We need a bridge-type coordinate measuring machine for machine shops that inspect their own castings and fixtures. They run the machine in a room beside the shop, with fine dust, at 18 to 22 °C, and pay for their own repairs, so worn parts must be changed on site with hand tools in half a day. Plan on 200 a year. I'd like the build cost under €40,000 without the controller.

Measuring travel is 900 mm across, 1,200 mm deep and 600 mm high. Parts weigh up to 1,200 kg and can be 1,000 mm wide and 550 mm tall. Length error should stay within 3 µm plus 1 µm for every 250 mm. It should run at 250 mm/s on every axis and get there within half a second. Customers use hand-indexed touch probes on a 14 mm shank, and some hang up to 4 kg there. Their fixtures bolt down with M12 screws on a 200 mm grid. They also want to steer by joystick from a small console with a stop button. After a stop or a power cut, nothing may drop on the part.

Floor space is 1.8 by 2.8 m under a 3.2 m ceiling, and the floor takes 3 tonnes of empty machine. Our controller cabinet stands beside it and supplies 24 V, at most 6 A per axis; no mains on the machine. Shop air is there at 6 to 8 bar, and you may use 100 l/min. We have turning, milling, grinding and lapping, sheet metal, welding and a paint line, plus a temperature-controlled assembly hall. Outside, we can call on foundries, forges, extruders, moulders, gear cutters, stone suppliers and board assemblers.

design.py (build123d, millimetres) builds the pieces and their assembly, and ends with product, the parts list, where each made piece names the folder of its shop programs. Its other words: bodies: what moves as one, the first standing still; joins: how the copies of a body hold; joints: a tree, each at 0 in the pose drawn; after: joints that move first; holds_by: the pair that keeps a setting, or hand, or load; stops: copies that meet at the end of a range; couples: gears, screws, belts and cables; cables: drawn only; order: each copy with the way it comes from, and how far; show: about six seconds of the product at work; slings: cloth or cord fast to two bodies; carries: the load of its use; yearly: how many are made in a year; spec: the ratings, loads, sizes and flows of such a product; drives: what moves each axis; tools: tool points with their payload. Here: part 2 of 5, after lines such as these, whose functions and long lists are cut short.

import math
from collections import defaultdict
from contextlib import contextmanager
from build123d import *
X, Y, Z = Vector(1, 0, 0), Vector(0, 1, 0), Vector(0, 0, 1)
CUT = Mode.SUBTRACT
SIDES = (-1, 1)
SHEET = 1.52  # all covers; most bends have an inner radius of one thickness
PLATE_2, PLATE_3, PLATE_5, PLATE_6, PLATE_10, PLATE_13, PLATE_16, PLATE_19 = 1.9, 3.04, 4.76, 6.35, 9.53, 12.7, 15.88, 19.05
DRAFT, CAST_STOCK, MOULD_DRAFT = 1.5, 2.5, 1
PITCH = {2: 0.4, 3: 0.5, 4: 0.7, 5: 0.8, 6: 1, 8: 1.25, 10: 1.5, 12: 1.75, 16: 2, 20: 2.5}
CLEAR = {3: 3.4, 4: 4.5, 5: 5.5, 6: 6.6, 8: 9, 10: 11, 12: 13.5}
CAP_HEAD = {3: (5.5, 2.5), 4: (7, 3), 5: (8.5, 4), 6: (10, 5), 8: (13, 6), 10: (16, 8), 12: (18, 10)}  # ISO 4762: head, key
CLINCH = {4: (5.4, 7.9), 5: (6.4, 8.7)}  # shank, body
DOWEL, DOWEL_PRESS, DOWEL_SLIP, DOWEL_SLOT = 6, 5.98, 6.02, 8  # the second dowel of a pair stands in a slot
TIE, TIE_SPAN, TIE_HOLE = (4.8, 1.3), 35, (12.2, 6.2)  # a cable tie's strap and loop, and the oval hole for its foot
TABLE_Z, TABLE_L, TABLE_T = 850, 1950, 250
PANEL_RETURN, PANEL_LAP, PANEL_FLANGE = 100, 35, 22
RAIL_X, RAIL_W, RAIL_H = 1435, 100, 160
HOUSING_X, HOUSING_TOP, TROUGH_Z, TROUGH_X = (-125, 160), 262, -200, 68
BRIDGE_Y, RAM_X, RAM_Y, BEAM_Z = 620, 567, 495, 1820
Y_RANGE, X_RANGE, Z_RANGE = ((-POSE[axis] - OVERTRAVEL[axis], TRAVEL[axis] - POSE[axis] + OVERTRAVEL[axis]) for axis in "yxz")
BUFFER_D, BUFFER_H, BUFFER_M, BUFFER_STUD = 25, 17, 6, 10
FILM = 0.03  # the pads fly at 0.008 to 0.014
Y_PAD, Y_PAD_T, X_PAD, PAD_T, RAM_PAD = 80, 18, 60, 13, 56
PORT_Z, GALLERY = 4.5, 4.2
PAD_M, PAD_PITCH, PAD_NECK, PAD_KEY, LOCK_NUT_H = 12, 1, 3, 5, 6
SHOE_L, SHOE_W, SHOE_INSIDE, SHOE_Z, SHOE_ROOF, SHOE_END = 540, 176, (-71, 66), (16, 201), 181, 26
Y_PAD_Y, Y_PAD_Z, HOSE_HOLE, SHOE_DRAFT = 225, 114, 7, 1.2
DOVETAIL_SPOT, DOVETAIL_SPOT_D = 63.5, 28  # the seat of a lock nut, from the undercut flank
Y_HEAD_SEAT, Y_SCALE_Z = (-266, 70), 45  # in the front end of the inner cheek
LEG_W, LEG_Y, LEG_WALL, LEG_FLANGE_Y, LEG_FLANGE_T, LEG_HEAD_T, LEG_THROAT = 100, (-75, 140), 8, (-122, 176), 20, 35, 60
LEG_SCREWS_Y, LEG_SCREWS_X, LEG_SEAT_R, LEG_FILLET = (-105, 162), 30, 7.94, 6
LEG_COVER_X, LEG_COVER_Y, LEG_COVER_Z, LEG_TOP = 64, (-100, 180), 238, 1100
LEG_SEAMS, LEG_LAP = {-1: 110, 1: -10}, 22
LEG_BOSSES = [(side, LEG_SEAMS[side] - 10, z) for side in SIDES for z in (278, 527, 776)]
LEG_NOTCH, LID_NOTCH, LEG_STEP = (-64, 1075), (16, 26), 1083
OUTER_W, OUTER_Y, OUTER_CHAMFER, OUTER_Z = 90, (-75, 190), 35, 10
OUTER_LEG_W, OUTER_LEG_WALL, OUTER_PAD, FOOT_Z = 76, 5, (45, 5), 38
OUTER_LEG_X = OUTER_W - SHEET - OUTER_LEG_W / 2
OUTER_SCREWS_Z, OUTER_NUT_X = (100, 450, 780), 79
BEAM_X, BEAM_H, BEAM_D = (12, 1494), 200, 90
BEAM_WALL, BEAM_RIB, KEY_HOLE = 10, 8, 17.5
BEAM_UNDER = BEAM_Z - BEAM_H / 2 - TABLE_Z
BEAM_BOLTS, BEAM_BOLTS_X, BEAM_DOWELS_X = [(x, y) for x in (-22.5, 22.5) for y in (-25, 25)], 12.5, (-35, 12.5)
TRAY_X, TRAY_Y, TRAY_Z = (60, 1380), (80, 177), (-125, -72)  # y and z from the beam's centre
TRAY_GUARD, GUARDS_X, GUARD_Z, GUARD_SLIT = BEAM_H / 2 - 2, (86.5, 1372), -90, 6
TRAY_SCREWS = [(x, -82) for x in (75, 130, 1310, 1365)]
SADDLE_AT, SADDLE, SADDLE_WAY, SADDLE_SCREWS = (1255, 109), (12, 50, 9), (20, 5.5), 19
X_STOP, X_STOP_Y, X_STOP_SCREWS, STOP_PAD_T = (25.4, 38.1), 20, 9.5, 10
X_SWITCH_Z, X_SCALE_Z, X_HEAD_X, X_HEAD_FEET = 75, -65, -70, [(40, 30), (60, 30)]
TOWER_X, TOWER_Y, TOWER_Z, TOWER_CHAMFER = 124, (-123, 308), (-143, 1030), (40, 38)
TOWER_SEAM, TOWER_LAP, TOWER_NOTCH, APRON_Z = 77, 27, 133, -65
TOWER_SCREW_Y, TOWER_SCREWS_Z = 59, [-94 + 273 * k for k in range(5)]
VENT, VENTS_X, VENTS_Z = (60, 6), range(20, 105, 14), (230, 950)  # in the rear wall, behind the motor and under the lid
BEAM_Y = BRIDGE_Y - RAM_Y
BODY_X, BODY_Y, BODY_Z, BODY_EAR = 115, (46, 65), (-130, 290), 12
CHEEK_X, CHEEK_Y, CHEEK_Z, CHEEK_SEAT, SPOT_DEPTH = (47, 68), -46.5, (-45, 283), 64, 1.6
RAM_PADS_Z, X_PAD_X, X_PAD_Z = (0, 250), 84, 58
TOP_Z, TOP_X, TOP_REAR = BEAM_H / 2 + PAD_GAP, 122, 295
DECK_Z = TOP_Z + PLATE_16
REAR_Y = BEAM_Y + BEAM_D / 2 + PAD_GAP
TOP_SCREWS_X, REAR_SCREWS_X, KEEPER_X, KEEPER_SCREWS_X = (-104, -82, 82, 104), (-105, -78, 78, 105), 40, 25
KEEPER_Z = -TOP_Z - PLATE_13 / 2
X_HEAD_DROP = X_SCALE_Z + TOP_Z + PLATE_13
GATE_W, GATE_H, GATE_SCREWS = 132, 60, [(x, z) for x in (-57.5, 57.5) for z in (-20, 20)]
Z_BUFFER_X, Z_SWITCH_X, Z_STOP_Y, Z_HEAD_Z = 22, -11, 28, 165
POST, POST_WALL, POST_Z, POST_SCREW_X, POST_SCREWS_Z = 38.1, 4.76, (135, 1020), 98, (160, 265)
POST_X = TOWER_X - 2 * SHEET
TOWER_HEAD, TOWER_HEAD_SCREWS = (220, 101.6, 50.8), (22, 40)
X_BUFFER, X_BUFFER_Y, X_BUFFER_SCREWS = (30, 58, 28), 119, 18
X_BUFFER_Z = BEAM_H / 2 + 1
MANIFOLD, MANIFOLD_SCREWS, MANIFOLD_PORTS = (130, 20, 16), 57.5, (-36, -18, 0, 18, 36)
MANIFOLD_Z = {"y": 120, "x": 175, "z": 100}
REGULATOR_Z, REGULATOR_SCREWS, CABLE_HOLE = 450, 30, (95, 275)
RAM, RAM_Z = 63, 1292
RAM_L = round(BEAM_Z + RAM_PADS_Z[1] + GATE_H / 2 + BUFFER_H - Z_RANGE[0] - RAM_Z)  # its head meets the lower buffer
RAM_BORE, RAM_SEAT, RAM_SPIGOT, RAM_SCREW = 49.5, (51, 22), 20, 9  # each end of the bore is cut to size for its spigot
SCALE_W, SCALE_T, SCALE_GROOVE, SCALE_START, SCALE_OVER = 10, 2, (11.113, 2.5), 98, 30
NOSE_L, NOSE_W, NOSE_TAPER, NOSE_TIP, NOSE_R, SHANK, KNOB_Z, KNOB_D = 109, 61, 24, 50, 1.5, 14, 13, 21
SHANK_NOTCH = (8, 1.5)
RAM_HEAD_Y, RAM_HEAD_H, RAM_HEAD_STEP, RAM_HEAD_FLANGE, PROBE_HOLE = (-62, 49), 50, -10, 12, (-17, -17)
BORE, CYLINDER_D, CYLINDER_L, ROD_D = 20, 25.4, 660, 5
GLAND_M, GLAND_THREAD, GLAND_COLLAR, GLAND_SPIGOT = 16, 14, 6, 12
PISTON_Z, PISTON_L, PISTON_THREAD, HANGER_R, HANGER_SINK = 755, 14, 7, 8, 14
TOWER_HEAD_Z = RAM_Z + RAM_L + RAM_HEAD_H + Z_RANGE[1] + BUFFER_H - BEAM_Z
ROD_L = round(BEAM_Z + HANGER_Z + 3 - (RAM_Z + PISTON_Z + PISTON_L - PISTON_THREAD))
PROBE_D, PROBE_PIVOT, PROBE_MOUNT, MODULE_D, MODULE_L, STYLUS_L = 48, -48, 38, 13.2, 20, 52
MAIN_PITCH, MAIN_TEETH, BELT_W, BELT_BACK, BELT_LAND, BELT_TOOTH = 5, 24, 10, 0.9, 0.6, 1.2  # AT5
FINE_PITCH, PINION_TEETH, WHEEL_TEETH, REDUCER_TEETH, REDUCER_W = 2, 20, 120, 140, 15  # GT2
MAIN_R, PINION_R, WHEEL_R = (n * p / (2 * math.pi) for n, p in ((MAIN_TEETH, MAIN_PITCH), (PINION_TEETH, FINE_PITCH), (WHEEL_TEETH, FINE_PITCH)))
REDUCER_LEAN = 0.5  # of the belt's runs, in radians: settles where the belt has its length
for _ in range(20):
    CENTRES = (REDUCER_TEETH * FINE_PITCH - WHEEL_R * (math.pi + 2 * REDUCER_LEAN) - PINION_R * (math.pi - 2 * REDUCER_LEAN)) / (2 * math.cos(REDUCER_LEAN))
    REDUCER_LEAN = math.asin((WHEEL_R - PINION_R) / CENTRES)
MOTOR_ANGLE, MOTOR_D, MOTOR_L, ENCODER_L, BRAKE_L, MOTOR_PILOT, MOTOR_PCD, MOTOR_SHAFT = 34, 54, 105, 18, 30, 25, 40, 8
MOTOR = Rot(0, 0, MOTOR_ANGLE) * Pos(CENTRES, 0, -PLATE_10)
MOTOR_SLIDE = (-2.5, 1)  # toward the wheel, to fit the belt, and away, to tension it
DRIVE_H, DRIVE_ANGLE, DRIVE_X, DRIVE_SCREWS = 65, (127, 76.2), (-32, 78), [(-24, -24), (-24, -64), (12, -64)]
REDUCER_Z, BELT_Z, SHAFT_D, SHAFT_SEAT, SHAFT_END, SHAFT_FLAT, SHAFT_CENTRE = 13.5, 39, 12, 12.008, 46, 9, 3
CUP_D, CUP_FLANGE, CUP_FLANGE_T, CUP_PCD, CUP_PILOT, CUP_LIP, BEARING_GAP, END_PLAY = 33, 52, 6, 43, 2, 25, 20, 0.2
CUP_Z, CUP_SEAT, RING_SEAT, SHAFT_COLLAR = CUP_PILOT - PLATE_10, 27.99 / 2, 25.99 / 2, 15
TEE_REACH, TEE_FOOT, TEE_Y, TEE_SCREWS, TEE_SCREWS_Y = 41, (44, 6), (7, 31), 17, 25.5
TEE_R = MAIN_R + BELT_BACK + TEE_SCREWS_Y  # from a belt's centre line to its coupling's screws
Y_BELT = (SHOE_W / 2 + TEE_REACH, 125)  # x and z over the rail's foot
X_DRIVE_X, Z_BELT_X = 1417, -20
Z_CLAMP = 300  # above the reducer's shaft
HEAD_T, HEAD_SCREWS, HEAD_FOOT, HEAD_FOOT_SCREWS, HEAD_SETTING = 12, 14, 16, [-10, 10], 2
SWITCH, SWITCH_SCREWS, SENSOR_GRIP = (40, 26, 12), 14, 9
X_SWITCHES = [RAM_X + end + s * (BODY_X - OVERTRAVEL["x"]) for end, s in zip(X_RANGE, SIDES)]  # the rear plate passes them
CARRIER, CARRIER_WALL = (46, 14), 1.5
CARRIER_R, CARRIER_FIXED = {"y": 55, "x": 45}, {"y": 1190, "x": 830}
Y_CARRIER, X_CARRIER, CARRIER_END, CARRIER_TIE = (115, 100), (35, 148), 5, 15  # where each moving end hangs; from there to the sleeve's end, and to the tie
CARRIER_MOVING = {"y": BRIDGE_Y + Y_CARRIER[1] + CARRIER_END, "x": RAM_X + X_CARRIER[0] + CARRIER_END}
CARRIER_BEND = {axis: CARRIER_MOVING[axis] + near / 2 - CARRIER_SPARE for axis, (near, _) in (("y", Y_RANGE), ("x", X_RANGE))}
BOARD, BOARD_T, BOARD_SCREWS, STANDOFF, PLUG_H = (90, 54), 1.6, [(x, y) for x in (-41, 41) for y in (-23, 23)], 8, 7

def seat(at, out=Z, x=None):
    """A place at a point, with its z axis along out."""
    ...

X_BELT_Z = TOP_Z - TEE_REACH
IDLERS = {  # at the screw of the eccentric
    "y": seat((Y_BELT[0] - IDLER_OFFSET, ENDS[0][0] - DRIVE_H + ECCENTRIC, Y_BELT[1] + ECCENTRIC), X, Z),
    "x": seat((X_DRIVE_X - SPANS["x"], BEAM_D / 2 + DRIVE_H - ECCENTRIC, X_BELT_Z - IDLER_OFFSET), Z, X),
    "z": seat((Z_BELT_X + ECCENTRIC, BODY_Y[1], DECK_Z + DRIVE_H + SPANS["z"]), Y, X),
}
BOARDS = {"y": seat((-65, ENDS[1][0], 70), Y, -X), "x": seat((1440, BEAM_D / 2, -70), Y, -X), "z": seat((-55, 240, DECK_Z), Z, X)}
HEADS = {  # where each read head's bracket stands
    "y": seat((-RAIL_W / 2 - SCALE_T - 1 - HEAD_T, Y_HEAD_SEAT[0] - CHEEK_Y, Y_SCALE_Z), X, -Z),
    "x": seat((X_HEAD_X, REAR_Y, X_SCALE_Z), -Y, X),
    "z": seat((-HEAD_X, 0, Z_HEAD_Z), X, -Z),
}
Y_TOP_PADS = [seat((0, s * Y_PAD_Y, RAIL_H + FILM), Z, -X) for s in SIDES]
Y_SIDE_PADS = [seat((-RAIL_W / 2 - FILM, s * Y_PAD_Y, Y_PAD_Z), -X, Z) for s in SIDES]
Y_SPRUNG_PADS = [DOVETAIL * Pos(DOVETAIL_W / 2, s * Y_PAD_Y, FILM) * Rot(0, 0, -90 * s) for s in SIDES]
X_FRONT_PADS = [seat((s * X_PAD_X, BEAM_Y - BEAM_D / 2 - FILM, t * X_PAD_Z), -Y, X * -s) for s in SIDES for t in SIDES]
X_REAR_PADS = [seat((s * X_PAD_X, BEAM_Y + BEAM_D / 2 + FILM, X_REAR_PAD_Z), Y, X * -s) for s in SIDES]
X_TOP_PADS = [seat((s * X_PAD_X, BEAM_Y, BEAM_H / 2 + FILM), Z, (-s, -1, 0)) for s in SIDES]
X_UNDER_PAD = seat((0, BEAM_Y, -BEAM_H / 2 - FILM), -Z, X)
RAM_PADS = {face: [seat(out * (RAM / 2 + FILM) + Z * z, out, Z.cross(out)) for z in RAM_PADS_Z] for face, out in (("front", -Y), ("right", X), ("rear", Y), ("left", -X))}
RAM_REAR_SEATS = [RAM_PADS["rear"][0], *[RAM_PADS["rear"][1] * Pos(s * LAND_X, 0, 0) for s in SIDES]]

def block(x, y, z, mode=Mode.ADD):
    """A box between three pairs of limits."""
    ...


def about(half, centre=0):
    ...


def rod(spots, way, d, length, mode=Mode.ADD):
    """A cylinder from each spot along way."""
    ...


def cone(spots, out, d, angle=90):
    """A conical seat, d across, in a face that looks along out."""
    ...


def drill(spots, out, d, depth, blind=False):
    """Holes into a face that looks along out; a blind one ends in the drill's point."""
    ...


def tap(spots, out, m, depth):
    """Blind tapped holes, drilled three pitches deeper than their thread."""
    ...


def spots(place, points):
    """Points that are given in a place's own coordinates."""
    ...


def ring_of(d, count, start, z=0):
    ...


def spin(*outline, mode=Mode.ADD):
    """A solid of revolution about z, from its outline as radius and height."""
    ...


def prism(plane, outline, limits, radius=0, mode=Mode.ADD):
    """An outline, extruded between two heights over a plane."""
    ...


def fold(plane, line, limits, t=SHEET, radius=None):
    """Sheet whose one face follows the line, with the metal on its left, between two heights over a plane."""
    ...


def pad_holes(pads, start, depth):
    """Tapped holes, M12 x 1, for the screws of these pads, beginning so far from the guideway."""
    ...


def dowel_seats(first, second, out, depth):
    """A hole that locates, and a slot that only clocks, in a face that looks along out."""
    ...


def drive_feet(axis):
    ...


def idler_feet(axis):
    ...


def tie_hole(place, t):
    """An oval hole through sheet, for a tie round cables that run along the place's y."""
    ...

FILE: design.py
# ---------------------------------------------------------------- Bridge


def shoe_casting():
    """As cast, parted along the roof."""
    top, low = SHOE_Z[1] + CAST_STOCK, SHOE_Z[0] - CAST_STOCK
    (left, right), flare = SHOE_INSIDE, math.tan(math.radians(DRAFT)) * (SHOE_ROOF - low)
    with BuildPart() as casting:
        with BuildSketch(Plane.XY.offset(top)):
            Rectangle(SHOE_W + 2 * (1.5 + math.tan(math.radians(SHOE_DRAFT)) * (top - low)), SHOE_L + 2 * CAST_STOCK)
        extrude(amount=low - top, taper=SHOE_DRAFT)
        with BuildSketch(Plane.XZ) as channel:
            Polygon((left - flare, low), (right + flare, low), (right, SHOE_ROOF), (left, SHOE_ROOF), align=None)
            fillet(channel.vertices().sort_by(Axis.Y)[-2:], 6)
        extrude(amount=SHOE_L, both=True, mode=CUT)
    return casting.part


def leg_screws(z):
    return [(s * LEG_SCREWS_X, y, z) for s in SIDES for y in LEG_SCREWS_Y]


def head_feet(axis):
    return spots(HEADS[axis], [(x, CHEEK_Y, -HEAD_FOOT) for x in HEAD_FOOT_SCREWS])


def make_shoe():
    """Grips the rail with six pads, two of them under its dovetail, and carries the drive leg."""
    side, top, barb = SHOE_W / 2, SHOE_Z[1], Y_PAD / 2 + 5
    roof, inner, outer = top - SHOE_ROOF, side + SHOE_INSIDE[0], side - SHOE_INSIDE[1]
    with BuildPart() as shoe:
        add(shoe_casting())
        block(about(side), about(SHOE_L), SHOE_Z, Mode.INTERSECT)
        for s in SIDES:  # faces for the buffers
            block(about(side), (s * SHOE_L / 2, s * SHOE_L), (top - SHOE_END, top), CUT)
        block((-side, 0), (-SHOE_L, Y_HEAD_SEAT[0]), (0, Y_HEAD_SEAT[1]), CUT)
        pad_holes(Y_TOP_PADS + Y_SIDE_PADS, Y_PAD_T, 25)
        pad_holes(Y_SPRUNG_PADS, Y_PAD_T, DOVETAIL_SPOT)
        for pad in Y_SPRUNG_PADS:
            rod(spots(pad, [(0, 0, DOVETAIL_SPOT - FILM)]), pad.z_axis.direction, DOVETAIL_SPOT_D, outer, CUT)
            drill([(side, y, z) for _, y, z in spots(pad, [(barb, 0, PORT_Z)])], X, HOSE_HOLE, outer)
        drill([(-barb, s * Y_PAD_Y, top) for s in SIDES], Z, HOSE_HOLE, roof)
        drill([(-side, s * Y_PAD_Y, Y_PAD_Z + barb) for s in SIDES], -X, HOSE_HOLE, inner)
        drill(leg_screws(top), Z, 10, roof)
        dowel_seats(*[(0, y, top) for y in LEG_SCREWS_Y], Z, roof)
        tap([(side, s * TEE_SCREWS, Y_BELT[1] + TEE_R) for s in SIDES], X, 5, 12)
        tap([(side, Y_CARRIER[1] + s * TEE_SCREWS, 40) for s in SIDES], X, 5, 11)
        drill([(-side, s * MANIFOLD_SCREWS, MANIFOLD_Z["y"]) for s in SIDES], -X, 4, inner)
        tap(head_feet("y"), -Y, 4, 10)
    return shoe.part


def drafted(outline, half, radius):
    """A body that is parted at x = 0 and drawn out to both sides."""
    with BuildPart() as body:
        with BuildSketch(Plane.YZ) as parting:
            Polygon(*outline, align=None)
            fillet(parting.vertices(), radius)
        extrude(amount=half, both=True, taper=DRAFT)
    return body.part


def drive_leg_core(prints=40):
    """The room inside, which is open at the foot and behind the beam."""
    front, rear, low, high = LEG_Y[0] + LEG_WALL, LEG_Y[1] - LEG_WALL, SHOE_Z[1] - prints, BEAM_UNDER + prints
    head = BEAM_UNDER - LEG_HEAD_T
    with BuildPart() as core:
        add(drafted([(front, low), (rear, low), (rear, high), (LEG_THROAT, high), (LEG_THROAT, head), (front, head)], LEG_W / 2 - LEG_WALL, 10))
        fillet(core.faces().filter_by(Plane.YZ).edges(), 4)
    return core.part


def drive_leg_pattern():
    """The outside as cast, with a boss for each screw of the covers."""
    low, flange, top = SHOE_Z[1] - CAST_STOCK - 1, SHOE_Z[1] + LEG_FLANGE_T + CAST_STOCK + 1, BEAM_UNDER + CAST_STOCK + 1
    (front, rear), (toe, heel) = LEG_Y, LEG_FLANGE_Y
    with BuildPart() as pattern:
        add(drafted([(toe, low), (heel, low), (heel, flange), (rear, flange), (rear, top), (front, top), (front, flange), (toe, flange)], LEG_W / 2, LEG_FILLET))
        for side, y, z in LEG_BOSSES:
            with Locations(seat((side * LEG_W / 2, y, z), X * side)):
                Cone(13, 10, LEG_COVER_X - 1 - LEG_W / 2, align=(Align.CENTER, Align.CENTER, Align.MIN))
    return pattern.part


def make_drive_leg():
    face, flange = LEG_COVER_X - 2 * SHEET, SHOE_Z[1] + LEG_FLANGE_T
    with BuildPart() as leg:
        add(drive_leg_pattern())
        add(drive_leg_core(), mode=CUT)
        block(about(face), about(300), (SHOE_Z[1], BEAM_UNDER), Mode.INTERSECT)
        with BuildSketch(Plane.YZ):  # seats for the screws' heads
            for y, way in zip(LEG_Y, SIDES):
                with Locations((y + way * (LEG_FILLET + LEG_SEAT_R + 30), flange + LEG_SEAT_R)):
                    SlotCenterToCenter(60, 2 * LEG_SEAT_R)
        extrude(amount=LEG_W, both=True, mode=CUT)
        drill(leg_screws(flange), Z, CLEAR[10], LEG_FLANGE_T)
        drill([(0, y, flange) for y in LEG_SCREWS_Y], Z, DOWEL_PRESS, LEG_FLANGE_T)
        tap([(BEAM_BOLTS_X + x, y, BEAM_UNDER) for x, y in BEAM_BOLTS], Z, 10, 23)
        drill([(x, 0, BEAM_UNDER) for x in BEAM_DOWELS_X], Z, DOWEL_PRESS, LEG_HEAD_T + 3)
        for side, y, z in LEG_BOSSES:
            tap([(side * face, y, z)], X * side, 4, 8)
    return leg.part


def guideway(width, height, stock):
    """The outline of a guideway, with stock on each face, which runs out in its chamfers."""
    with BuildSketch() as outline:
        Rectangle(width + 2 * stock, height + 2 * stock)
        chamfer(outline.vertices(), 1 + 2 * stock)
    return outline.sketch


def beam_section(stock=0):
    """Two chambers, one above the other."""
    chamber = (BEAM_H - BEAM_RIB) / 2 - BEAM_WALL
    with BuildSketch() as section:
        add(guideway(BEAM_D, BEAM_H, stock))
        with Locations(*[(0, s * (chamber + BEAM_RIB) / 2) for s in SIDES]):
            RectangleRounded(BEAM_D - 2 * BEAM_WALL, chamber, 2, mode=CUT)
    return section.sketch


def beam_bolts():
    """Their heads lie in the lower chamber, so that they clamp its floor alone."""
    return [(centre + x, y, BEAM_WALL - BEAM_H / 2) for centre in (OUTER_LEG_X, RAIL_X + BEAM_BOLTS_X) for x, y in BEAM_BOLTS]


def x_stop_places():
    reach = TOP_X + X_BUFFER[0] + STOP_PAD_T + X_STOP[0] / 2
    return [seat((RAM_X + end + s * reach, X_STOP_Y, BEAM_H / 2), Z, X * -s) for end, s in zip(X_RANGE, SIDES)]


def make_beam():
    """All four faces are guideways; its bolts go straight down on the driver, through holes beyond the pads' tracks."""
    rear = BEAM_D / 2
    with BuildPart() as beam:
        extrude(Plane.YZ.offset(BEAM_X[0]) * beam_section(), BEAM_X[1] - BEAM_X[0])
        drill(beam_bolts(), Z, CLEAR[10], BEAM_WALL)
        drill([(x, y, BEAM_H / 2) for x, y, _ in beam_bolts()], Z, KEY_HOLE, (BEAM_H + BEAM_RIB) / 2 + 2)
        dowel_seats(*[(RAIL_X + x, 0, -BEAM_H / 2) for x in BEAM_DOWELS_X], -Z, BEAM_WALL)
        for place in x_stop_places():
            drill(spots(place, [(0, s * X_STOP_SCREWS, 0) for s in SIDES]), Z, 5, BEAM_WALL)
        drill(drive_feet("x") + idler_feet("x"), Y, 6, BEAM_WALL)
        drill([(x, rear, z) for x, z in TRAY_SCREWS], Y, 5, BEAM_WALL)
        drill([(x + s * SWITCH_SCREWS, rear, X_SWITCH_Z) for x in X_SWITCHES for s in SIDES], Y, 3, BEAM_WALL)
        low, high = ([(x, y) for x, y in BOARD_SCREWS if y * s > 0] for s in SIDES)
        tap(spots(BOARDS["x"], low), Y, 3, BEAM_WALL)  # into the lower wall
        drill(spots(BOARDS["x"], high), Y, 3, BEAM_WALL)
    return beam.part


def make_x_stop():
    with BuildPart() as stop:
        block(about(X_STOP[0] / 2), about(X_STOP[1] / 2), (0, PLATE_10))
        drill([(0, s * X_STOP_SCREWS, PLATE_10) for s in SIDES], Z, CLEAR[5], PLATE_10)
        cone([(0, s * X_STOP_SCREWS, PLATE_10) for s in SIDES], Z, 11.4)
    return stop.part


def make_stop_pad():
    """Bonded to an X stop; the carriage meets it at speed only if its limit switch fails. Origin as for the stop."""
    with BuildPart() as pad:
        block((X_STOP[0] / 2, X_STOP[0] / 2 + STOP_PAD_T), about(19), (0, 9.5))
    return pad.part


TRAY_TIE = Pos(CARRIER_FIXED["x"] + CARRIER_TIE, X_CARRIER[1], TRAY_Z[0]) * Rot(0, 0, 90)
SADDLE_HOLES = [(SADDLE_AT[0], SADDLE_AT[1] + s * SADDLE_SCREWS, TRAY_Z[0]) for s in SIDES]


def make_tray():
    """Carries the X cables behind the beam. Its rear wall, with holes for a driver, shields the belt, whose straight runs lie open from above."""
    (front, rear), (low, high) = TRAY_Y, TRAY_Z
    with BuildPart() as tray:
        fold(Plane.YZ, [(front, high), (front, low), (rear, low), (rear, TRAY_GUARD)], TRAY_X)
        drill([(x, front, z) for x, z in TRAY_SCREWS], -Y, CLEAR[5], SHEET)
        drill([(x, rear, z) for x, z in TRAY_SCREWS], Y, 11, SHEET)
        drill(SADDLE_HOLES, -Z, CLEAR[4], SHEET)
        tie_hole(TRAY_TIE, SHEET)
    return tray.part


def make_saddle():
    """Holds the outer foot's hose and the left switch's cable on the tray's floor."""
    (width, length, height), (way, clear) = SADDLE, SADDLE_WAY
    with BuildPart() as saddle:
        block(about(width / 2), about(length / 2), (0, height))
        block(about(width / 2), about(way / 2), (0, clear), CUT)
        drill([(0, s * SADDLE_SCREWS, 0) for s in SIDES], -Z, 4, height)
    return saddle.part


def make_belt_guard():
    """Closes each end of the tray ahead of a pulley; the belt's runs lift out of its two slits."""
    front, wall, rear, step = BEAM_D / 2 + 1, TRAY_Y[0] + SHEET, TRAY_Y[1] - SHEET, TRAY_Z[1] + 2
    top, floor = BEAM_H / 2, X_BELT_Z - BELT_W / 2 - 3
    with BuildPart() as guard:
        with BuildSketch():
            Polygon((front, top), (front, step), (wall, step), (wall, GUARD_Z), (rear, GUARD_Z), (rear, top), align=None)
            with Locations(*[(BEAM_D / 2 + DRIVE_H + s * (MAIN_R - BELT_TOOTH / 2), top) for s in SIDES]):
                SlotOverall(2 * (top - floor), GUARD_SLIT, rotation=90, mode=CUT)
        extrude(amount=SHEET, dir=Z)
    return guard.part


def outer_leg_section(port):
    """A box with a screw port in each corner."""
    inner = (OUTER_LEG_W - 2 * OUTER_LEG_WALL, BEAM_D - 2 * OUTER_LEG_WALL)
    with BuildSketch() as room:
        Rectangle(*inner)
        for x, y in BEAM_BOLTS:
            with Locations((x + math.copysign(11, x), y + math.copysign(11, y))):
                Rectangle(40, 40, mode=CUT)
        fillet(room.vertices(), 4)
    with BuildSketch() as section:
        RectangleRounded(OUTER_LEG_W, BEAM_D, 3)
        add(room.sketch, mode=CUT)
        with Locations(*BEAM_BOLTS):
            Circle(port / 2, mode=CUT)
    return section.sketch


OUTER_LEG_Z = FOOT_Z + PLATE_19


def make_outer_leg():
    length = BEAM_UNDER - OUTER_LEG_Z
    with BuildPart() as leg:
        extrude(outer_leg_section(10 - PITCH[10]), length)
        drill([(x, y, length) for x, y in BEAM_BOLTS], Z, 10, 24)
        drill([(x, y, 0) for x, y in BEAM_BOLTS], -Z, 10, 24)
        drill([(OUTER_LEG_W / 2, 0, z - OUTER_LEG_Z) for z in OUTER_SCREWS_Z], X, 4, OUTER_LEG_WALL)
    return leg.part


def make_outer_foot():
    with BuildPart() as foot:
        with BuildSketch():
            RectangleRounded(OUTER_LEG_W, BEAM_D, 3)
        extrude(amount=PLATE_19)
        drill([(x, y, 0) for x, y in BEAM_BOLTS], -Z, CLEAR[10], PLATE_19)
        drill([(x, y, 0) for x, y in BEAM_BOLTS], -Z, 17, 11)
        drill([(OUTER_PAD[0] - OUTER_LEG_X, OUTER_PAD[1], 0)], -Z, PAD_M, PLATE_19)
    return foot.part


def outer_plan():
    (front, rear), c = OUTER_Y, OUTER_CHAMFER
    return [(OUTER_W, rear), (c, rear), (0, rear - c), (0, front + c), (c, front), (OUTER_W, front)]


def make_outer_cover():
    with BuildPart() as cover:
        fold(Plane.XY, outer_plan(), (OUTER_Z, LEG_TOP - SHEET))
        drill([(OUTER_NUT_X, OUTER_Y[1], z) for z in OUTER_SCREWS_Z], Y, CLEAR[4], SHEET)
    return cover.part


def lid(outline):
    with BuildPart() as plate:
        prism(Plane.XY, outline, (0, SHEET), radius=2 * SHEET)
    return plate.part


def make_outer_lid():
    return lid(outer_plan())


def make_outer_lintel():
    """Hangs from the lid, and closes the outer panel's notch above the beam."""
    with BuildPart() as lintel:
        block((1 - BEAM_D / 2, OUTER_Y[1] - SHEET), (BEAM_UNDER + BEAM_H + 2, LEG_TOP - SHEET), (0, SHEET))
    return lintel.part


def make_outer_panel():
    """The outer leg's inner face, notched for the beam, the belt and the tray."""
    front, rear, tray = OUTER_Y[0] + SHEET, OUTER_Y[1] - SHEET, BEAM_Z + TRAY_Z[0] - TABLE_Z - 2
    with BuildPart() as panel:
        fold(Plane.XY, [(OUTER_W - PANEL_FLANGE, front), (OUTER_W, front), (OUTER_W, rear), (OUTER_W - PANEL_FLANGE, rear)], (OUTER_Z, LEG_TOP - 2 * SHEET))
        notch = [(-BEAM_D / 2 - 1, LEG_TOP), (-BEAM_D / 2 - 1, BEAM_UNDER - 1), (TRAY_Y[0] - 2, BEAM_UNDER - 1), (TRAY_Y[0] - 2, tray), (OUTER_Y[1], tray), (OUTER_Y[1], LEG_TOP)]
        prism(Plane.YZ, notch, (0, OUTER_W), mode=CUT)
        drill([(OUTER_W, 0, z) for z in OUTER_SCREWS_Z], X, CLEAR[4], SHEET)
        drill([(OUTER_NUT_X, rear, z) for z in OUTER_SCREWS_Z], Y, CLINCH[4][0], SHEET)
    return panel.part


def leg_cover(line, x):
    """The left wall is cut away for the beam, the X stop, the belt and the tray."""
    tray, beam = BEAM_Z + TRAY_Z[0] - TABLE_Z - 2, -BEAM_D / 2 - 1
    notch = [(LEG_NOTCH[0], LEG_TOP), LEG_NOTCH, (beam, LEG_NOTCH[1]), (beam, BEAM_UNDER - 1), (TRAY_Y[0] - 2, BEAM_UNDER - 1), (TRAY_Y[0] - 2, tray), (LEG_COVER_Y[1], tray), (LEG_COVER_Y[1], LEG_TOP)]
    with BuildPart() as cover:
        fold(Plane.XY, line, (LEG_COVER_Z, LEG_TOP - SHEET))
        prism(Plane.YZ, notch, (-x, 3 * SHEET - x), mode=CUT)
        block(about(2 * x), (LEG_NOTCH[0] - SHEET, LEG_COVER_Y[1]), (LEG_STEP - SHEET, LEG_TOP), CUT)
        for side, y, z in LEG_BOSSES:
            drill([(side * x, y, z)], X * side, CLEAR[4], SHEET)
    return cover.part


def make_leg_front_cover():
    x, y = LEG_COVER_X, LEG_COVER_Y[0]
    return leg_cover([(-x, LEG_SEAMS[-1]), (-x, y), (x, y), (x, LEG_SEAMS[1])], x)


def make_leg_rear_cover():
    """Laps inside the front cover, and shares its screws."""
    x, y = LEG_COVER_X - SHEET, LEG_COVER_Y[1]
    return leg_cover([(x, LEG_SEAMS[1] - LEG_LAP), (x, y), (-x, y), (-x, LEG_SEAMS[-1] - LEG_LAP)], x)


def make_leg_lid():
    """Steps down behind its brow, and is notched for the X buffer."""
    x, (front, rear), step = LEG_COVER_X, LEG_COVER_Y, LEG_NOTCH[0]
    with BuildPart() as plate:
        fold(Plane.YZ, [(rear, LEG_STEP), (step + 2 * SHEET, LEG_STEP), (step + 2 * SHEET, LEG_TOP), (front, LEG_TOP)], about(x))
        block((-x, LID_NOTCH[0] - x), (step - 2 * SHEET, LID_NOTCH[1]), (BEAM_UNDER, LEG_TOP), CUT)
    return plate.part


def carrier_top(axis):
    """The height of a cable carrier's moving end, in the frame of its guideway."""
    return {"y": TROUGH_Z, "x": TRAY_Z[0]}[axis] + SHEET + 2 * CARRIER_R[axis] + CARRIER[1]


def carrier_bracket(drop, reach, tie):
    """Origin between its two screws; the shelf lies drop under them and reaches out along x."""
    with BuildPart() as bracket:
        fold(Plane.XZ, [(0, 12), (0, -drop), (reach, -drop)], about(25), PLATE_2)
        drill([(0, s * TEE_SCREWS, 0) for s in SIDES], -X, CLEAR[5], PLATE_2)
        tie_hole(Pos(reach - CARRIER[0] / 2, tie, -drop), PLATE_2)
    return bracket.part


def make_y_carrier_bracket():
    return carrier_bracket(40 - carrier_top("y"), Y_CARRIER[0] + CARRIER[0] / 2 - SHOE_W / 2, CARRIER_TIE)


def make_x_carrier_bracket():
    return carrier_bracket(5 - carrier_top("x"), BEAM_Y + X_CARRIER[1] + CARRIER[0] / 2 - REAR_Y - PLATE_13, -CARRIER_TIE)


def carrier(axis):
    """A flat woven sleeve that rolls on itself; origin under its bend, with both runs along x."""
    (width, height), r, bend = CARRIER, CARRIER_R[axis], CARRIER_BEND[axis]
    with BuildPart() as sleeve:
        with BuildLine(Plane.XZ):
            Line((CARRIER_FIXED[axis] - bend, height / 2), (0, height / 2))
            ThreePointArc((0, height / 2), (-r, r + height / 2), (0, 2 * r + height / 2))
            Line((0, 2 * r + height / 2), (CARRIER_MOVING[axis] - bend, 2 * r + height / 2))
        with BuildSketch(Plane.YZ.offset(CARRIER_FIXED[axis] - bend)):
            with Locations((0, height / 2)):
                Rectangle(width, height)
                Rectangle(width - 2 * CARRIER_WALL, height - 2 * CARRIER_WALL, mode=CUT)
        sweep()
    return sleeve.part


def make_y_carrier():
    return carrier("y")


def make_x_carrier():
    return carrier("x")


def make_cable_tie():
    """Drawn shut round the cables; origin on the sheet's far face, behind which the barb of its hollow foot catches."""
    (width, t), half, (length, across) = TIE, TIE_SPAN / 2, TIE_HOLE
    low, high = PLATE_2 + 0.15, PLATE_2 + CARRIER[1] / 2 + 4
    with BuildPart() as tie:
        with BuildSketch(Plane.XY.offset(-0.1)):
            SlotOverall(length + 1.2, across + 1.2)
        extrude(amount=-3, taper=15)
        with BuildSketch(Plane.XY.offset(-0.1)):
            SlotOverall(length - 0.4, across - 0.4)
        extrude(amount=low + 0.1)
        with BuildSketch():
            SlotOverall(length - 2, across - 2)
        extrude(amount=4, both=True, mode=CUT)
        block(about(half + t / 2), about(width / 2), (low, high + t))
        block(about(half - t / 2), about(width / 2), (low + t, high), CUT)
        block(about(2.8), about(4), (high, high + 6))
        block(about(1.4), about(2.6), (high + t, high + 6), CUT)
    return tie.part


# ---------------------------------------------------------------- Carriage and tower


def carriage_casting():
    """As cast, parted along its back: a plate with two cheeks that stand on either side of the ram."""
    back = BODY_Y[1] + CAST_STOCK
    with BuildPart() as casting:
        with BuildSketch(Plane.XZ.offset(-back)):
            with Locations((0, sum(BODY_Z) / 2)):
                Rectangle(2 * (TOWER_X + CAST_STOCK), BODY_Z[1] - BODY_Z[0] + 3 * CAST_STOCK)
        extrude(amount=back - BODY_Y[0], taper=DRAFT)
        with BuildSketch(Plane.XZ.offset(-BODY_Y[0])):
            with Locations(*[(s * sum(CHEEK_X) / 2, sum(CHEEK_Z) / 2) for s in SIDES]):
                RectangleRounded(CHEEK_X[1] - CHEEK_X[0], CHEEK_Z[1] - CHEEK_Z[0], 5)
        extrude(amount=BODY_Y[0] - CHEEK_Y + CAST_STOCK, taper=DRAFT)
        front = casting.faces().filter_by(Plane.XZ).sort_by(SortBy.AREA)[-2]
        fillet([edge for wire in front.inner_wires() for edge in wire.edges()], 4)
    return casting.part


def carriage_outline():
    """Seen from the front, with an ear on each side for the lowest screws of the cover."""
    ear, z = TOWER_X - SHEET, TOWER_SCREWS_Z[0]
    right = [(BODY_X, BODY_Z[0]), (BODY_X, z - BODY_EAR - 20), (ear, z - BODY_EAR), (ear, z + BODY_EAR), (BODY_X, z + BODY_EAR + 20), (BODY_X, BODY_Z[1])]
    return right + [(-x, z) for x, z in right[::-1]]

def make_carriage_body():
    back, spot, t = BODY_Y[1], BODY_Y[0] + SPOT_DEPTH, BODY_Y[1] - BODY_Y[0]
    top_screws = [(x, spot, TOP_Z + PLATE_16 / 2) for x in TOP_SCREWS_X]
    keeper_screws = [(s * KEEPER_SCREWS_X, spot, KEEPER_Z) for s in SIDES]
    side_pads = RAM_PADS["left"] + RAM_PADS["right"]
    with BuildPart() as body:
        add(carriage_casting())
        prism(Plane.XZ, carriage_outline(), (-back, -CHEEK_Y), mode=Mode.INTERSECT)
        rod([(pad.position.X, spot, pad.position.Z) for pad in X_FRONT_PADS], -Y, 23, 2 * SPOT_DEPTH, CUT)
        for pad in side_pads:
            rod(spots(pad, [(0, 0, CHEEK_SEAT - RAM / 2 - FILM)]), pad.z_axis.direction, 23, 8, CUT)
        pad_holes(X_FRONT_PADS + RAM_REAR_SEATS + side_pads, PAD_T, 25)
        for places, m in ((top_screws, 8), (keeper_screws, 6)):
            rod(places, -Y, CAP_HEAD[m][0] + 2.5, 2 * SPOT_DEPTH, CUT)
            rod(places, Y, CLEAR[m], t, CUT)
        tap([(x, CHEEK_Y, level + z) for x, z in GATE_SCREWS for level in RAM_PADS_Z], -Y, 6, 14)
        tap([(s * MANIFOLD_SCREWS, CHEEK_Y, MANIFOLD_Z["z"]) for s in SIDES] + head_feet("z"), -Y, 4, 10)
        drill([(s * POST_SCREW_X, back, z) for s in SIDES for z in POST_SCREWS_Z], Y, 6, t)
        tap([(s * MANIFOLD_SCREWS, back, MANIFOLD_Z["x"]) for s in SIDES], Y, 4, 10)
        for s in SIDES:
            tap([(s * (TOWER_X - SHEET), TOWER_SCREW_Y, TOWER_SCREWS_Z[0])], X * s, 4, 8)
    return body.part


X_TEE_Y = BEAM_Y + BEAM_D / 2 + DRIVE_H + TEE_R
X_HOSE_Y, REAR_HOSES = BODY_Y[1] + 8, [(s * 66, BEAM_Y + BEAM_D / 2 + 6) for s in SIDES]


def x_buffer_screws(x):
    return [(x, X_BUFFER_Y + s * X_BUFFER_SCREWS, TOP_Z + PLATE_16 / 2 - 1) for s in SIDES]


def make_top_plate():
    """Rides on the beam's top, and carries the Z drive and the X coupling."""
    middle = TOP_Z + PLATE_16 / 2
    with BuildPart() as plate:
        narrow, step = TOP_X - 5, BEAM_Y + BEAM_D / 2 - 15
        right = [(TOP_X, BODY_Y[1]), (TOP_X, step), (narrow, step + 20), (narrow, TOP_REAR)]
        prism(Plane.XY, right + [(-x, y) for x, y in right[::-1]], (TOP_Z, DECK_Z))
        pad_holes(X_TOP_PADS, PAD_T, 20)
        hoses = [(x, X_HOSE_Y) for x in MANIFOLD_PORTS] + REAR_HOSES + [tuple(spots(pad, [(X_PAD / 2 + 5, 0, 0)])[0])[:2] for pad in X_TOP_PADS]
        drill([(x, y, DECK_Z) for x, y in hoses], Z, HOSE_HOLE, PLATE_16)
        drill([(*CABLE_HOLE, DECK_Z)], Z, 24, PLATE_16)
        drill([(x, REAR_Y + PLATE_13 / 2, DECK_Z) for x in REAR_SCREWS_X], Z, CLEAR[6], PLATE_16)
        drill(drive_feet("z"), Z, 6, PLATE_16)
        drill([(s * TEE_SCREWS, X_TEE_Y, DECK_Z) for s in SIDES], Z, 5, PLATE_16)
        tap(spots(BOARDS["z"], BOARD_SCREWS), Z, 3, 8)
        tap([(x, BODY_Y[1], middle) for x in TOP_SCREWS_X], -Y, 8, 20)
        for s in SIDES:
            tap(x_buffer_screws(s * TOP_X), X * s, 5, 12)
    return plate.part


def make_rear_plate():
    """Holds the two sprung pads behind the beam; it narrows to pass the tray's spacers and the read head."""
    right = [(KEEPER_X + 5, -TOP_Z - PLATE_13), (KEEPER_X + 5, -50), (BODY_X, -10), (BODY_X, TOP_Z)]
    back = REAR_Y + PLATE_13
    with BuildPart() as plate:
        with BuildSketch(Plane.XZ.offset(-back)) as outline:
            Polygon(*right, *[(-x, z) for x, z in right[::-1]], align=None)
            fillet(outline.vertices().group_by(Axis.Y)[1], 10)
        extrude(amount=PLATE_13)
        pad_holes(X_REAR_PADS, PAD_T, 20)
        drill([(s * KEEPER_SCREWS_X, back, KEEPER_Z) for s in SIDES], Y, CLEAR[6], PLATE_13)
        drill([(X_CARRIER[0] + s * TEE_SCREWS, back, 5) for s in SIDES], Y, 5, PLATE_13)
        tap([(x, REAR_Y + PLATE_13 / 2, TOP_Z) for x in REAR_SCREWS_X], Z, 6, 16)
    return plate.part


def make_keeper():
    """Closes the carriage under the beam, and carries the X read head."""
    with BuildPart() as keeper:
        block(about(KEEPER_X), (BODY_Y[1], REAR_Y), about(PLATE_13 / 2, KEEPER_Z))
        pad_holes([X_UNDER_PAD], PAD_T, 20)
        tap(spots(HEADS["x"], [(x, -X_HEAD_DROP, z) for x, z in X_HEAD_FEET]), -Z, 4, 8.5)
        for y, out in ((BODY_Y[1], -Y), (REAR_Y, Y)):
            tap([(s * KEEPER_SCREWS_X, y, KEEPER_Z) for s in SIDES], out, 6, 14)
    return keeper.part


def make_ram_gate():
    """Closes the cheeks in front of the ram; the upper one carries the lower buffer and limit switch of Z."""
    with BuildPart() as gate:
        block(about(GATE_W / 2), (-PLATE_13, 0), about(GATE_H / 2))
        drill([(0, 0, 0)], Y, PAD_M, PLATE_13)
        drill([(x, 0, z) for x, z in GATE_SCREWS], Y, CLEAR[6], PLATE_13)
        tap([(Z_BUFFER_X, -PLATE_13 / 2, GATE_H / 2)], Z, BUFFER_M, BUFFER_STUD + 2)
        tap([(Z_SWITCH_X + s * SWITCH_SCREWS, -PLATE_13 / 2, GATE_H / 2) for s in SIDES], Z, 3, 9)
    return gate.part


def tower_post(side):
    back = BODY_Y[1] + POST_WALL
    with BuildPart() as post:
        block((side * (POST_X - POST), side * POST_X), (BODY_Y[1], back), POST_Z)
        block((side * (POST_X - POST_WALL), side * POST_X), (back - POST, back), POST_Z)
        drill([(side * POST_SCREW_X, back, z) for z in (*POST_SCREWS_Z, *[TOWER_HEAD_Z + h for h in TOWER_HEAD_SCREWS])], Y, CLEAR[6], POST_WALL)
        drill([(side * POST_X, TOWER_SCREW_Y, z) for z in TOWER_SCREWS_Z[1:]], X * side, 4, POST_WALL)
        if side > 0:
            drill([(POST_SCREW_X, back, REGULATOR_Z + s * REGULATOR_SCREWS) for s in SIDES], Y, 4, POST_WALL)
    return post.part


def make_left_post():
    return tower_post(-1)


def make_right_post():
    return tower_post(1)


def make_tower_head():
    """The counterbalance hangs in its countersink, and the Z idler sits on its back."""
    (length, reach, height), back, z = TOWER_HEAD, BODY_Y[1], TOWER_HEAD_Z
    with BuildPart() as head:
        block(about(length / 2), (back - reach, back), (z, z + PLATE_10))
        block(about(length / 2), (back - PLATE_10, back), (z, z + height))
        drill([(s * POST_SCREW_X, back, z + h) for s in SIDES for h in TOWER_HEAD_SCREWS] + [IDLERS["z"].position], Y, 6, PLATE_10)
        drill([(0, 0, z + PLATE_10)], Z, CLEAR[6], PLATE_10)
        cone([(0, 0, z + PLATE_10)], Z, HANGER_SINK)
        drill([(Z_BUFFER_X, Z_STOP_Y, z)], -Z, BUFFER_M, PLATE_10)
        drill([(Z_SWITCH_X + s * SWITCH_SCREWS, Z_STOP_Y, z) for s in SIDES], -Z, 3, PLATE_10)
    return head.part


def tower_plan(rear, inset=0):
    x, front, (dx, dy) = TOWER_X - inset, TOWER_Y[0] + inset, TOWER_CHAMFER
    return [(-x, rear), (-x, front + dy), (dx - x, front), (x - dx, front), (x, front + dy), (x, rear)]


def make_tower_front_cover():
    with BuildPart() as cover:
        fold(Plane.XY, tower_plan(TOWER_SEAM), (TOWER_Z[0] + SHEET, TOWER_Z[1] - SHEET))
        for s in SIDES:
            drill([(s * TOWER_X, TOWER_SCREW_Y, z) for z in TOWER_SCREWS_Z], X * s, CLEAR[4], SHEET)
    return cover.part


def tower_rear_cover(side):
    """One half: it laps inside the front cover, and its apron hangs down behind the tray."""
    x, rear = side * (TOWER_X - SHEET), TOWER_Y[1]
    with BuildPart() as cover:
        fold(Plane.XY, [(x, TOWER_SEAM - TOWER_LAP), (x, rear), (0, rear)][::side], (APRON_Z, TOWER_Z[1] - SHEET))
        block(about(3 * SHEET, x), (0, rear + 1), (APRON_Z, TOWER_NOTCH), CUT)
        drill([(x, TOWER_SCREW_Y, z) for z in TOWER_SCREWS_Z[1:]], X * side, CLEAR[4], SHEET)
        with BuildSketch(Plane.XZ.offset(-rear)):
            with Locations(*[(side * x, z) for x in VENTS_X for z in VENTS_Z]):
                SlotOverall(*VENT, rotation=90)
        extrude(amount=SHEET, mode=CUT)
    return cover.part


def make_tower_left_cover():
    return tower_rear_cover(-1)


def make_tower_right_cover():
    return tower_rear_cover(1)


def make_tower_lid():
    return lid(tower_plan(TOWER_Y[1]))


def make_tower_floor():
    """Open to the rear, so that the cover slides on past the ram."""
    half = RAM / 2 + 5
    return lid(tower_plan(TOWER_SEAM) + [(half, TOWER_SEAM), (half, -half - 10), (-half, -half - 10), (-half, TOWER_SEAM)])


def make_x_buffer():
    """Stands out of the tower, and meets a stop pad on the beam."""
    length, width, height = X_BUFFER
    with BuildPart() as buffer:
        block((0, length), about(width / 2), (0, height))
        fillet(buffer.edges().filter_by(Axis.X), 1.5)
        holes = [(length, y - X_BUFFER_Y, z - X_BUFFER_Z) for _, y, z in x_buffer_screws(0)]
        drill(holes, X, CLEAR[5], length)
        drill(holes, X, 9.5, length - 10)
    return buffer.part


# ---------------------------------------------------------------- Ram and counterbalance

RAM_SCREWS = [(out * (RAM / 2) + Z * z, out) for z in (RAM_SCREW, RAM_L - RAM_SCREW) for out in (X, Y)]


def ram_section(stock=0):
    with BuildSketch() as section:
        add(guideway(RAM, RAM, stock))
        RectangleRounded(RAM_BORE, RAM_BORE, 2, mode=CUT)
    return section.sketch


def make_ram():
    """All four faces are guideways; the scale lies sunk in the left one."""
    width, depth = SCALE_GROOVE
    with BuildPart() as ram:
        extrude(ram_section(), RAM_L)
        with BuildSketch(Plane.YZ.offset(-RAM / 2)):
            with Locations((0, SCALE_START + RAM_L / 2)):
                SlotOverall(RAM_L, width, rotation=90)
        extrude(amount=depth, mode=CUT)
        for end in (0, RAM_L):
            block(about(RAM_SEAT[0] / 2), about(RAM_SEAT[0] / 2), about(RAM_SEAT[1], end), CUT)
        for spot, out in RAM_SCREWS:
            drill([spot], out, CLEAR[4], (RAM - RAM_SEAT[0]) / 2)
            cone([spot], out, 9.2)
    return ram.part


def spigot(start, way):
    """Fills its seat in the ram with 0.1 of play, and takes its two screws."""
    size = RAM_SEAT[0] - 0.1
    with BuildSketch(Plane.XY.offset(start)) as section:
        RectangleRounded(size, size, 4)
    extrude(section.sketch, way * RAM_SPIGOT)
    for out in (X, Y):
        tap([out * (size / 2) + Z * (start + way * RAM_SCREW)], out, 4, 7)


def make_ram_nose():
    """Origin in the face that the probe head seats on; the bore takes the head's 14 mm shank."""
    with BuildPart() as nose:
        for z, size in ((0, NOSE_TIP), (NOSE_TAPER, NOSE_W)):
            with BuildSketch(Plane.XY.offset(z)):
                RectangleRounded(size, size, NOSE_R)
        loft(ruled=True)
        extrude(nose.faces().sort_by(Axis.Z)[-1], NOSE_L - NOSE_TAPER)
        spigot(NOSE_L, 1)
        drill([(0, 0, NOSE_L + RAM_SPIGOT)], Z, 30, NOSE_L - RAM_SPIGOT)
        drill([(0, 0, 0)], -Z, SHANK, 2 * RAM_SPIGOT)
        drill([(0, -RAM / 2, KNOB_Z)], -Y, 6, RAM / 2)
    return nose.part


def make_clamp_knob():
    """Knurled; its tip bears in the notch of the probe head's shank, which squares the head and keeps it from dropping. Origin at the tip."""
    r, stem = KNOB_D / 2, (RAM - SHANK) / 2 + SHANK_NOTCH[1] + 0.5
    with BuildPart() as knob:
        spin((0, 0), (2.3, 0), (3, 0.7), (3, stem), (r - 0.5, stem), (r, stem + 0.5), (r, stem + 8), (r - 2, stem + 10), (0, stem + 10))
    return knob.part


Z_TEE_Z = BEAM_Z + DECK_Z + DRIVE_H + Z_CLAMP - RAM_Z - RAM_L


def make_ram_head():
    """Origin on the ram's upper end; it takes the gland and the Z coupling, and meets both buffers."""
    with BuildPart() as head:
        with BuildSketch():
            with Locations((0, sum(RAM_HEAD_Y) / 2)):
                RectangleRounded(RAM, RAM_HEAD_Y[1] - RAM_HEAD_Y[0], 1.5)
        extrude(amount=RAM_HEAD_H)
        block(about(RAM), (RAM_HEAD_Y[0], RAM_HEAD_STEP), (RAM_HEAD_FLANGE, RAM_HEAD_H), CUT)
        spigot(0, -1)
        tap([(0, 0, -RAM_SPIGOT)], -Z, GLAND_M, GLAND_THREAD + 2)
        drill([(0, 0, RAM_HEAD_H)], Z, 9, RAM_HEAD_H + RAM_SPIGOT)
        drill([(*PROBE_HOLE, RAM_HEAD_FLANGE)], Z, HOSE_HOLE, RAM_HEAD_FLANGE + RAM_SPIGOT)
        tap([(Z_BELT_X + TEE_R, RAM_HEAD_Y[1], Z_TEE_Z + s * TEE_SCREWS) for s in SIDES], Y, 5, 12)
    return head.part


def make_gland():
    """Closes the cylinder's top; the feed tube runs through it on a film of leaking air. Origin under the ram head."""
    m, collar, low = GLAND_M / 2, CYLINDER_D / 2, -GLAND_COLLAR - GLAND_SPIGOT
    fit = BORE / 2 - 0.025
    with BuildPart() as gland:
        spin((0, low), (fit - 0.5, low), (fit, low + 0.5), (fit, -GLAND_COLLAR), (collar, -GLAND_COLLAR), (collar, 0), (m - 1.4, 0), (m - 1.4, 4), (m, 4), (m, GLAND_THREAD - 1.4), (m - 1.4, GLAND_THREAD), (0, GLAND_THREAD))
        drill([(0, 0, GLAND_THREAD)], Z, ROD_D + 0.07, GLAND_THREAD - low)
    return gland.part


def make_cylinder():
    with BuildPart() as tube:
        spin((BORE / 2, 0), (CYLINDER_D / 2, 0), (CYLINDER_D / 2, CYLINDER_L), (BORE / 2, CYLINDER_L))
    return tube.part


def make_piston():
    """Matched to its honed tube with 0.03 of play, through which 3 l/min leak as an air film; origin at its lower face."""
    r = BORE / 2 - 0.015
    with BuildPart() as piston:
        spin((0, 0), (r - 0.5, 0), (r, 0.5), (r, PISTON_L - 0.5), (r - 0.5, PISTON_L), (0, PISTON_L))
        tap([(0, 0, PISTON_L)], Z, ROD_D, PISTON_THREAD + 1)
    return piston.part


ROD_WALL, ROD_PORT = 1.2, 18


def make_feed_tube():
    """Piston rod and air feed in one, M5 at both ends; the air leaves just above the piston."""
    with BuildPart() as tube:
        spin((ROD_D / 2 - ROD_WALL, 0), (ROD_D / 2, 0), (ROD_D / 2, ROD_L), (ROD_D / 2 - ROD_WALL, ROD_L))
        drill([(ROD_D / 2, 0, ROD_PORT)], X, 1.5, ROD_D)
    return tube.part


def make_hanger():
    """Swivels in the tower head's countersink; origin at the centre of its ball."""
    with BuildPart() as hanger:
        Sphere(HANGER_R, arc_size2=0, align=None)
        spin((0, 0), (HANGER_R, 0), (HANGER_R, 11.5), (HANGER_R - 0.5, 12), (0, 12))
        block(about(HANGER_R), about(HANGER_R), (-HANGER_R, 1 - HANGER_R), CUT)
        drill([(0, 0, 12)], Z, ROD_D, 12 + HANGER_R)
    return hanger.part


# ---------------------------------------------------------------- Probe


def make_probe_head():
    """The fixed part of the hand-indexed head, with its locking lever; origin in its seat."""
    r = PROBE_D / 2
    with BuildPart() as head:
        spin((0, 30), (SHANK / 2 - 0.02, 30), (SHANK / 2 - 0.02, 0), (17, 0), (17, -6), (r - 2, -7), (r, -9), (r, -30), (0, -30))
        spin((0, -30), (6.05, -30), (6.05, -25.05), (10.05, -25.05), (10.05, -20.9), (0, -20.9), mode=CUT)
        block(about(SHANK / 2), (-SHANK / 2, SHANK_NOTCH[1] - SHANK / 2), about(SHANK_NOTCH[0] / 2, KNOB_Z), CUT)
        block((-r - 20, r + 12), about(5), (-17, -11))
        prism(Plane.XZ, [(-r - 19, -17), (-r - 39, 9), (-r - 36, 11), (-r - 17, -11)], about(5))
        rod([(0, -r, -15)], Y, 6, 3, CUT)
    return head.part


def make_probe_lamp():
    with BuildPart() as lamp:
        rod([(0, 0, 0)], Z, 6, 4.5)
        fillet(lamp.edges().sort_by(Axis.Z)[-1], 1.4)
    return lamp.part


def make_probe_swivel():
    """Indexes about z; its slot lets the knuckle swing from plumb to level."""
    r = PROBE_D / 2 - 1
    with BuildPart() as swivel:
        spin((0, -21), (10, -21), (10, -25), (6, -25), (6, -30.05), (r, -30.05), (r, PROBE_PIVOT), (0, PROBE_PIVOT))
        with Locations((0, 0, PROBE_PIVOT)):
            Sphere(r, arc_size2=0, align=None)
        block(about(r), about(r), (PROBE_PIVOT - r, PROBE_PIVOT - 19), CUT)
        block(about(8.05), (-r, 7), (PROBE_PIVOT - r, PROBE_PIVOT + 7), CUT)
        rod([(-8.05, 0, PROBE_PIVOT)], X, 32.4, 16.1, CUT)
        rod([(-14.05, 0, PROBE_PIVOT)], X, 8.08, 28.1, CUT)
        with Locations((0, 0, -33)), PolarLocations(r, 24):  # the index marks, 15 degrees apart
            Box(0.8, 0.8, 4, mode=CUT)
    return swivel.part


def make_probe_knuckle():
    with BuildPart() as knuckle:
        rod([(-8, 0, PROBE_PIVOT)], X, 32, 16)
        rod([(-14, 0, PROBE_PIVOT)], X, 8, 28)
        rod([(0, 0, PROBE_PIVOT)], -Z, 14, PROBE_MOUNT)
    return knuckle.part


def make_module():
    """The touch-trigger module, held by magnets; M2 for the stylus."""
    r = MODULE_D / 2
    with BuildPart() as module:
        spin((0, 0), (r, 0), (r, -6), (r - 1, -6), (r - 1, -8), (r, -8), (r, 3 - MODULE_L), (r - 2, -MODULE_L), (0, -MODULE_L))
        drill([(0, 0, -MODULE_L)], -Z, 2, 4)
    return module.part


def make_stylus(length=STYLUS_L):
    with BuildPart() as stylus:
        spin((0, 3), (1, 3), (1, 0), (1.5, 0), (1.5, -5), (1, -7), (1, 3 - length), (0, 3 - length))
        with Locations((0, 0, 1.5 - length)):
            Sphere(1.6)
    return stylus.part


# ---------------------------------------------------------------- Drives


def angle_bracket(x, legs, height):
    """An aluminium angle whose long leg lies behind z = 0 and whose foot lies height under the origin."""
    block(x, (-height, legs[0] - height), (-PLATE_10, 0))
    block(x, (-height, PLATE_10 - height), (-legs[1], 0))


CUP_SCREWS = ring_of(CUP_PCD, 3, MOTOR_ANGLE + 60)
MOTOR_SCREWS = ring_of(MOTOR_PCD, 4, 20)  # a key passes both runs of the belt


def make_drive_bracket():
    """The motor slides in slots, to take the reducer belt and to tension it."""
    near, far = MOTOR_SLIDE
    with BuildPart() as bracket:
        angle_bracket(DRIVE_X, DRIVE_ANGLE, DRIVE_H)
        drill([(0, 0, 0)], Z, CUP_LIP, PLATE_10)
        drill([(0, 0, -PLATE_10)], -Z, CUP_D, CUP_PILOT + END_PLAY)  # the cup seats on its flange alone, and its bearings aren't squeezed
        drill(CUP_SCREWS, Z, 4, PLATE_10)
        with BuildSketch(Plane(MOTOR * Pos((near + far) / 2, 0, 0))):
            SlotCenterToCenter(far - near, MOTOR_PILOT + 0.2)
            with Locations(*MOTOR_SCREWS):
                SlotCenterToCenter(far - near, CLEAR[4])
        extrude(amount=PLATE_10, mode=CUT)
        drill([(x, -DRIVE_H, z) for x, z in DRIVE_SCREWS], -Y, CLEAR[6], PLATE_10)
    return bracket.part


CUP_DEPTH = 2 * 8 + BEARING_GAP


def make_bearing_cup():
    """Holds two 6001 bearings, N7, between its lip and the bracket; origin at its mouth."""
    r, flange, back = CUP_D / 2 - 0.02, CUP_FLANGE / 2, -CUP_PILOT - CUP_FLANGE_T
    with BuildPart() as cup:
        spin((0, 0), (r - 0.5, 0), (r, -0.5), (r, -CUP_PILOT), (flange, -CUP_PILOT), (flange, back), (r, back), (r, -CUP_DEPTH - 2.5), (r - 0.5, -CUP_DEPTH - 3), (0, -CUP_DEPTH - 3))
        spin((0, 0), (14.5, 0), (CUP_SEAT, -0.5), (CUP_SEAT, -CUP_DEPTH), (CUP_LIP / 2, -CUP_DEPTH), (CUP_LIP / 2, -CUP_DEPTH - 3), (0, -CUP_DEPTH - 3), mode=CUT)
        drill([(x, y, -CUP_PILOT) for x, y, _ in CUP_SCREWS], Z, CLEAR[4], CUP_FLANGE_T)
    return cup.part


def make_drive_shaft():
    """Both bearings are pressed against its collar, m5; both pulleys are set on one flat."""
    seat_r, r, low = SHAFT_SEAT / 2, SHAFT_D / 2 - 0.01, CUP_Z - CUP_DEPTH
    with BuildPart() as shaft:
        spin((0, low), (seat_r - 0.5, low), (seat_r, low + 0.5), (seat_r, low + 8), (SHAFT_COLLAR / 2, low + 8), (SHAFT_COLLAR / 2, CUP_Z - 8), (seat_r, CUP_Z - 8), (seat_r, CUP_Z), (r, CUP_Z + 1), (r, SHAFT_END - 0.5), (r - 0.5, SHAFT_END), (0, SHAFT_END))
        block((SHAFT_D / 2 - 1, SHAFT_D), about(SHAFT_D), (SHAFT_FLAT, SHAFT_END), CUT)
        cone([(0, 0, SHAFT_END)], Z, SHAFT_CENTRE, 60)
    return shaft.part


def make_motor():
    """Servo motor with its encoder; origin in its flange."""
    r = MOTOR_D / 2
    with BuildPart() as motor:
        spin((0, 2), (MOTOR_PILOT / 2, 2), (MOTOR_PILOT / 2, 0), (r, 0), (r, -MOTOR_L), (r - 5, -MOTOR_L), (r - 5, -MOTOR_L - ENCODER_L), (0, -MOTOR_L - ENCODER_L))
        spin((0, 2), (MOTOR_SHAFT / 2 + 0.04, 2), (MOTOR_SHAFT / 2 + 0.04, -9.95), (15.05, -9.95), (15.05, 19.95 - MOTOR_L), (0, 19.95 - MOTOR_L), mode=CUT)
        drill(MOTOR_SCREWS, Z, 4, 9)
    return motor.part


def make_rotor():
    r, end = MOTOR_SHAFT / 2, PLATE_10 + REDUCER_Z + REDUCER_W / 2 + 2
    with BuildPart() as rotor:
        spin((0, 20 - MOTOR_L), (15, 20 - MOTOR_L), (15, -10), (r, -10), (r, end), (0, end))
        block((r - 0.5, MOTOR_SHAFT), about(r), (4, end), CUT)
    return rotor.part


def make_brake():
    with BuildPart() as brake:
        rod([(0, 0, 0)], -Z, MOTOR_D - 2, BRAKE_L)
        chamfer(brake.edges().sort_by(Axis.Z)[0], 1)
    return brake.part


AT5_TOOTH, GT2_TOOTH = [(1.25, BELT_TOOTH), (1.81, 0)], [(0.216, 0.706), (0.481, 0.471), (0.68, 0)]  # along the belt, and under its land
GT2_BACK, GT2_LAND = 0.376, 0.254


def pulley(teeth, r, tooth, width, bore, first, hub=0, screw_z=0, flanged=True):
    """A pulley, centred on z = 0, with a groove at the angle first and one M4 set screw along x: in its hub, or else down a hole between the teeth."""
    face = (width + 2) / 2
    flank = [(u + 0.1, depth + 0.1 * bool(depth)) for u, depth in tooth]
    groove = [(-u, depth) for u, depth in flank[::-1]] + flank
    rim = [((r - depth) * math.cos(a := math.radians(first) + math.tau * k / teeth + u / r), (r - depth) * math.sin(a)) for k in range(teeth) for u, depth in groove]
    with BuildPart() as wheel:
        prism(Plane.XY, rim, about(face))
        if flanged:
            rod([(0, 0, -face - 1), (0, 0, face)], Z, 2 * r + 5, 1)
        if hub:
            rod([(0, 0, -face - 1)], -Z, hub, 7)
        rod([(0, 0, -20)], Z, bore, 40, CUT)
        rod([(0, 0, screw_z)], X, 4, 2 * r, CUT)
    return wheel.part


HUB_Z, PINION_HUB_Z, HUB_D, PINION_HUB_D = -BELT_W / 2 - 5.5, -REDUCER_W / 2 - 5.5, 26, 18
REDUCER_START = MOTOR_ANGLE + 90 - math.degrees(REDUCER_LEAN)  # where the belt leaves the large pulley


def make_wheel():
    """Without flanges, so that the belt slips on from the side; the pinion's flanges guide it."""
    return pulley(WHEEL_TEETH, WHEEL_R - GT2_LAND, GT2_TOOTH, REDUCER_W, SHAFT_D, REDUCER_START, flanged=False)
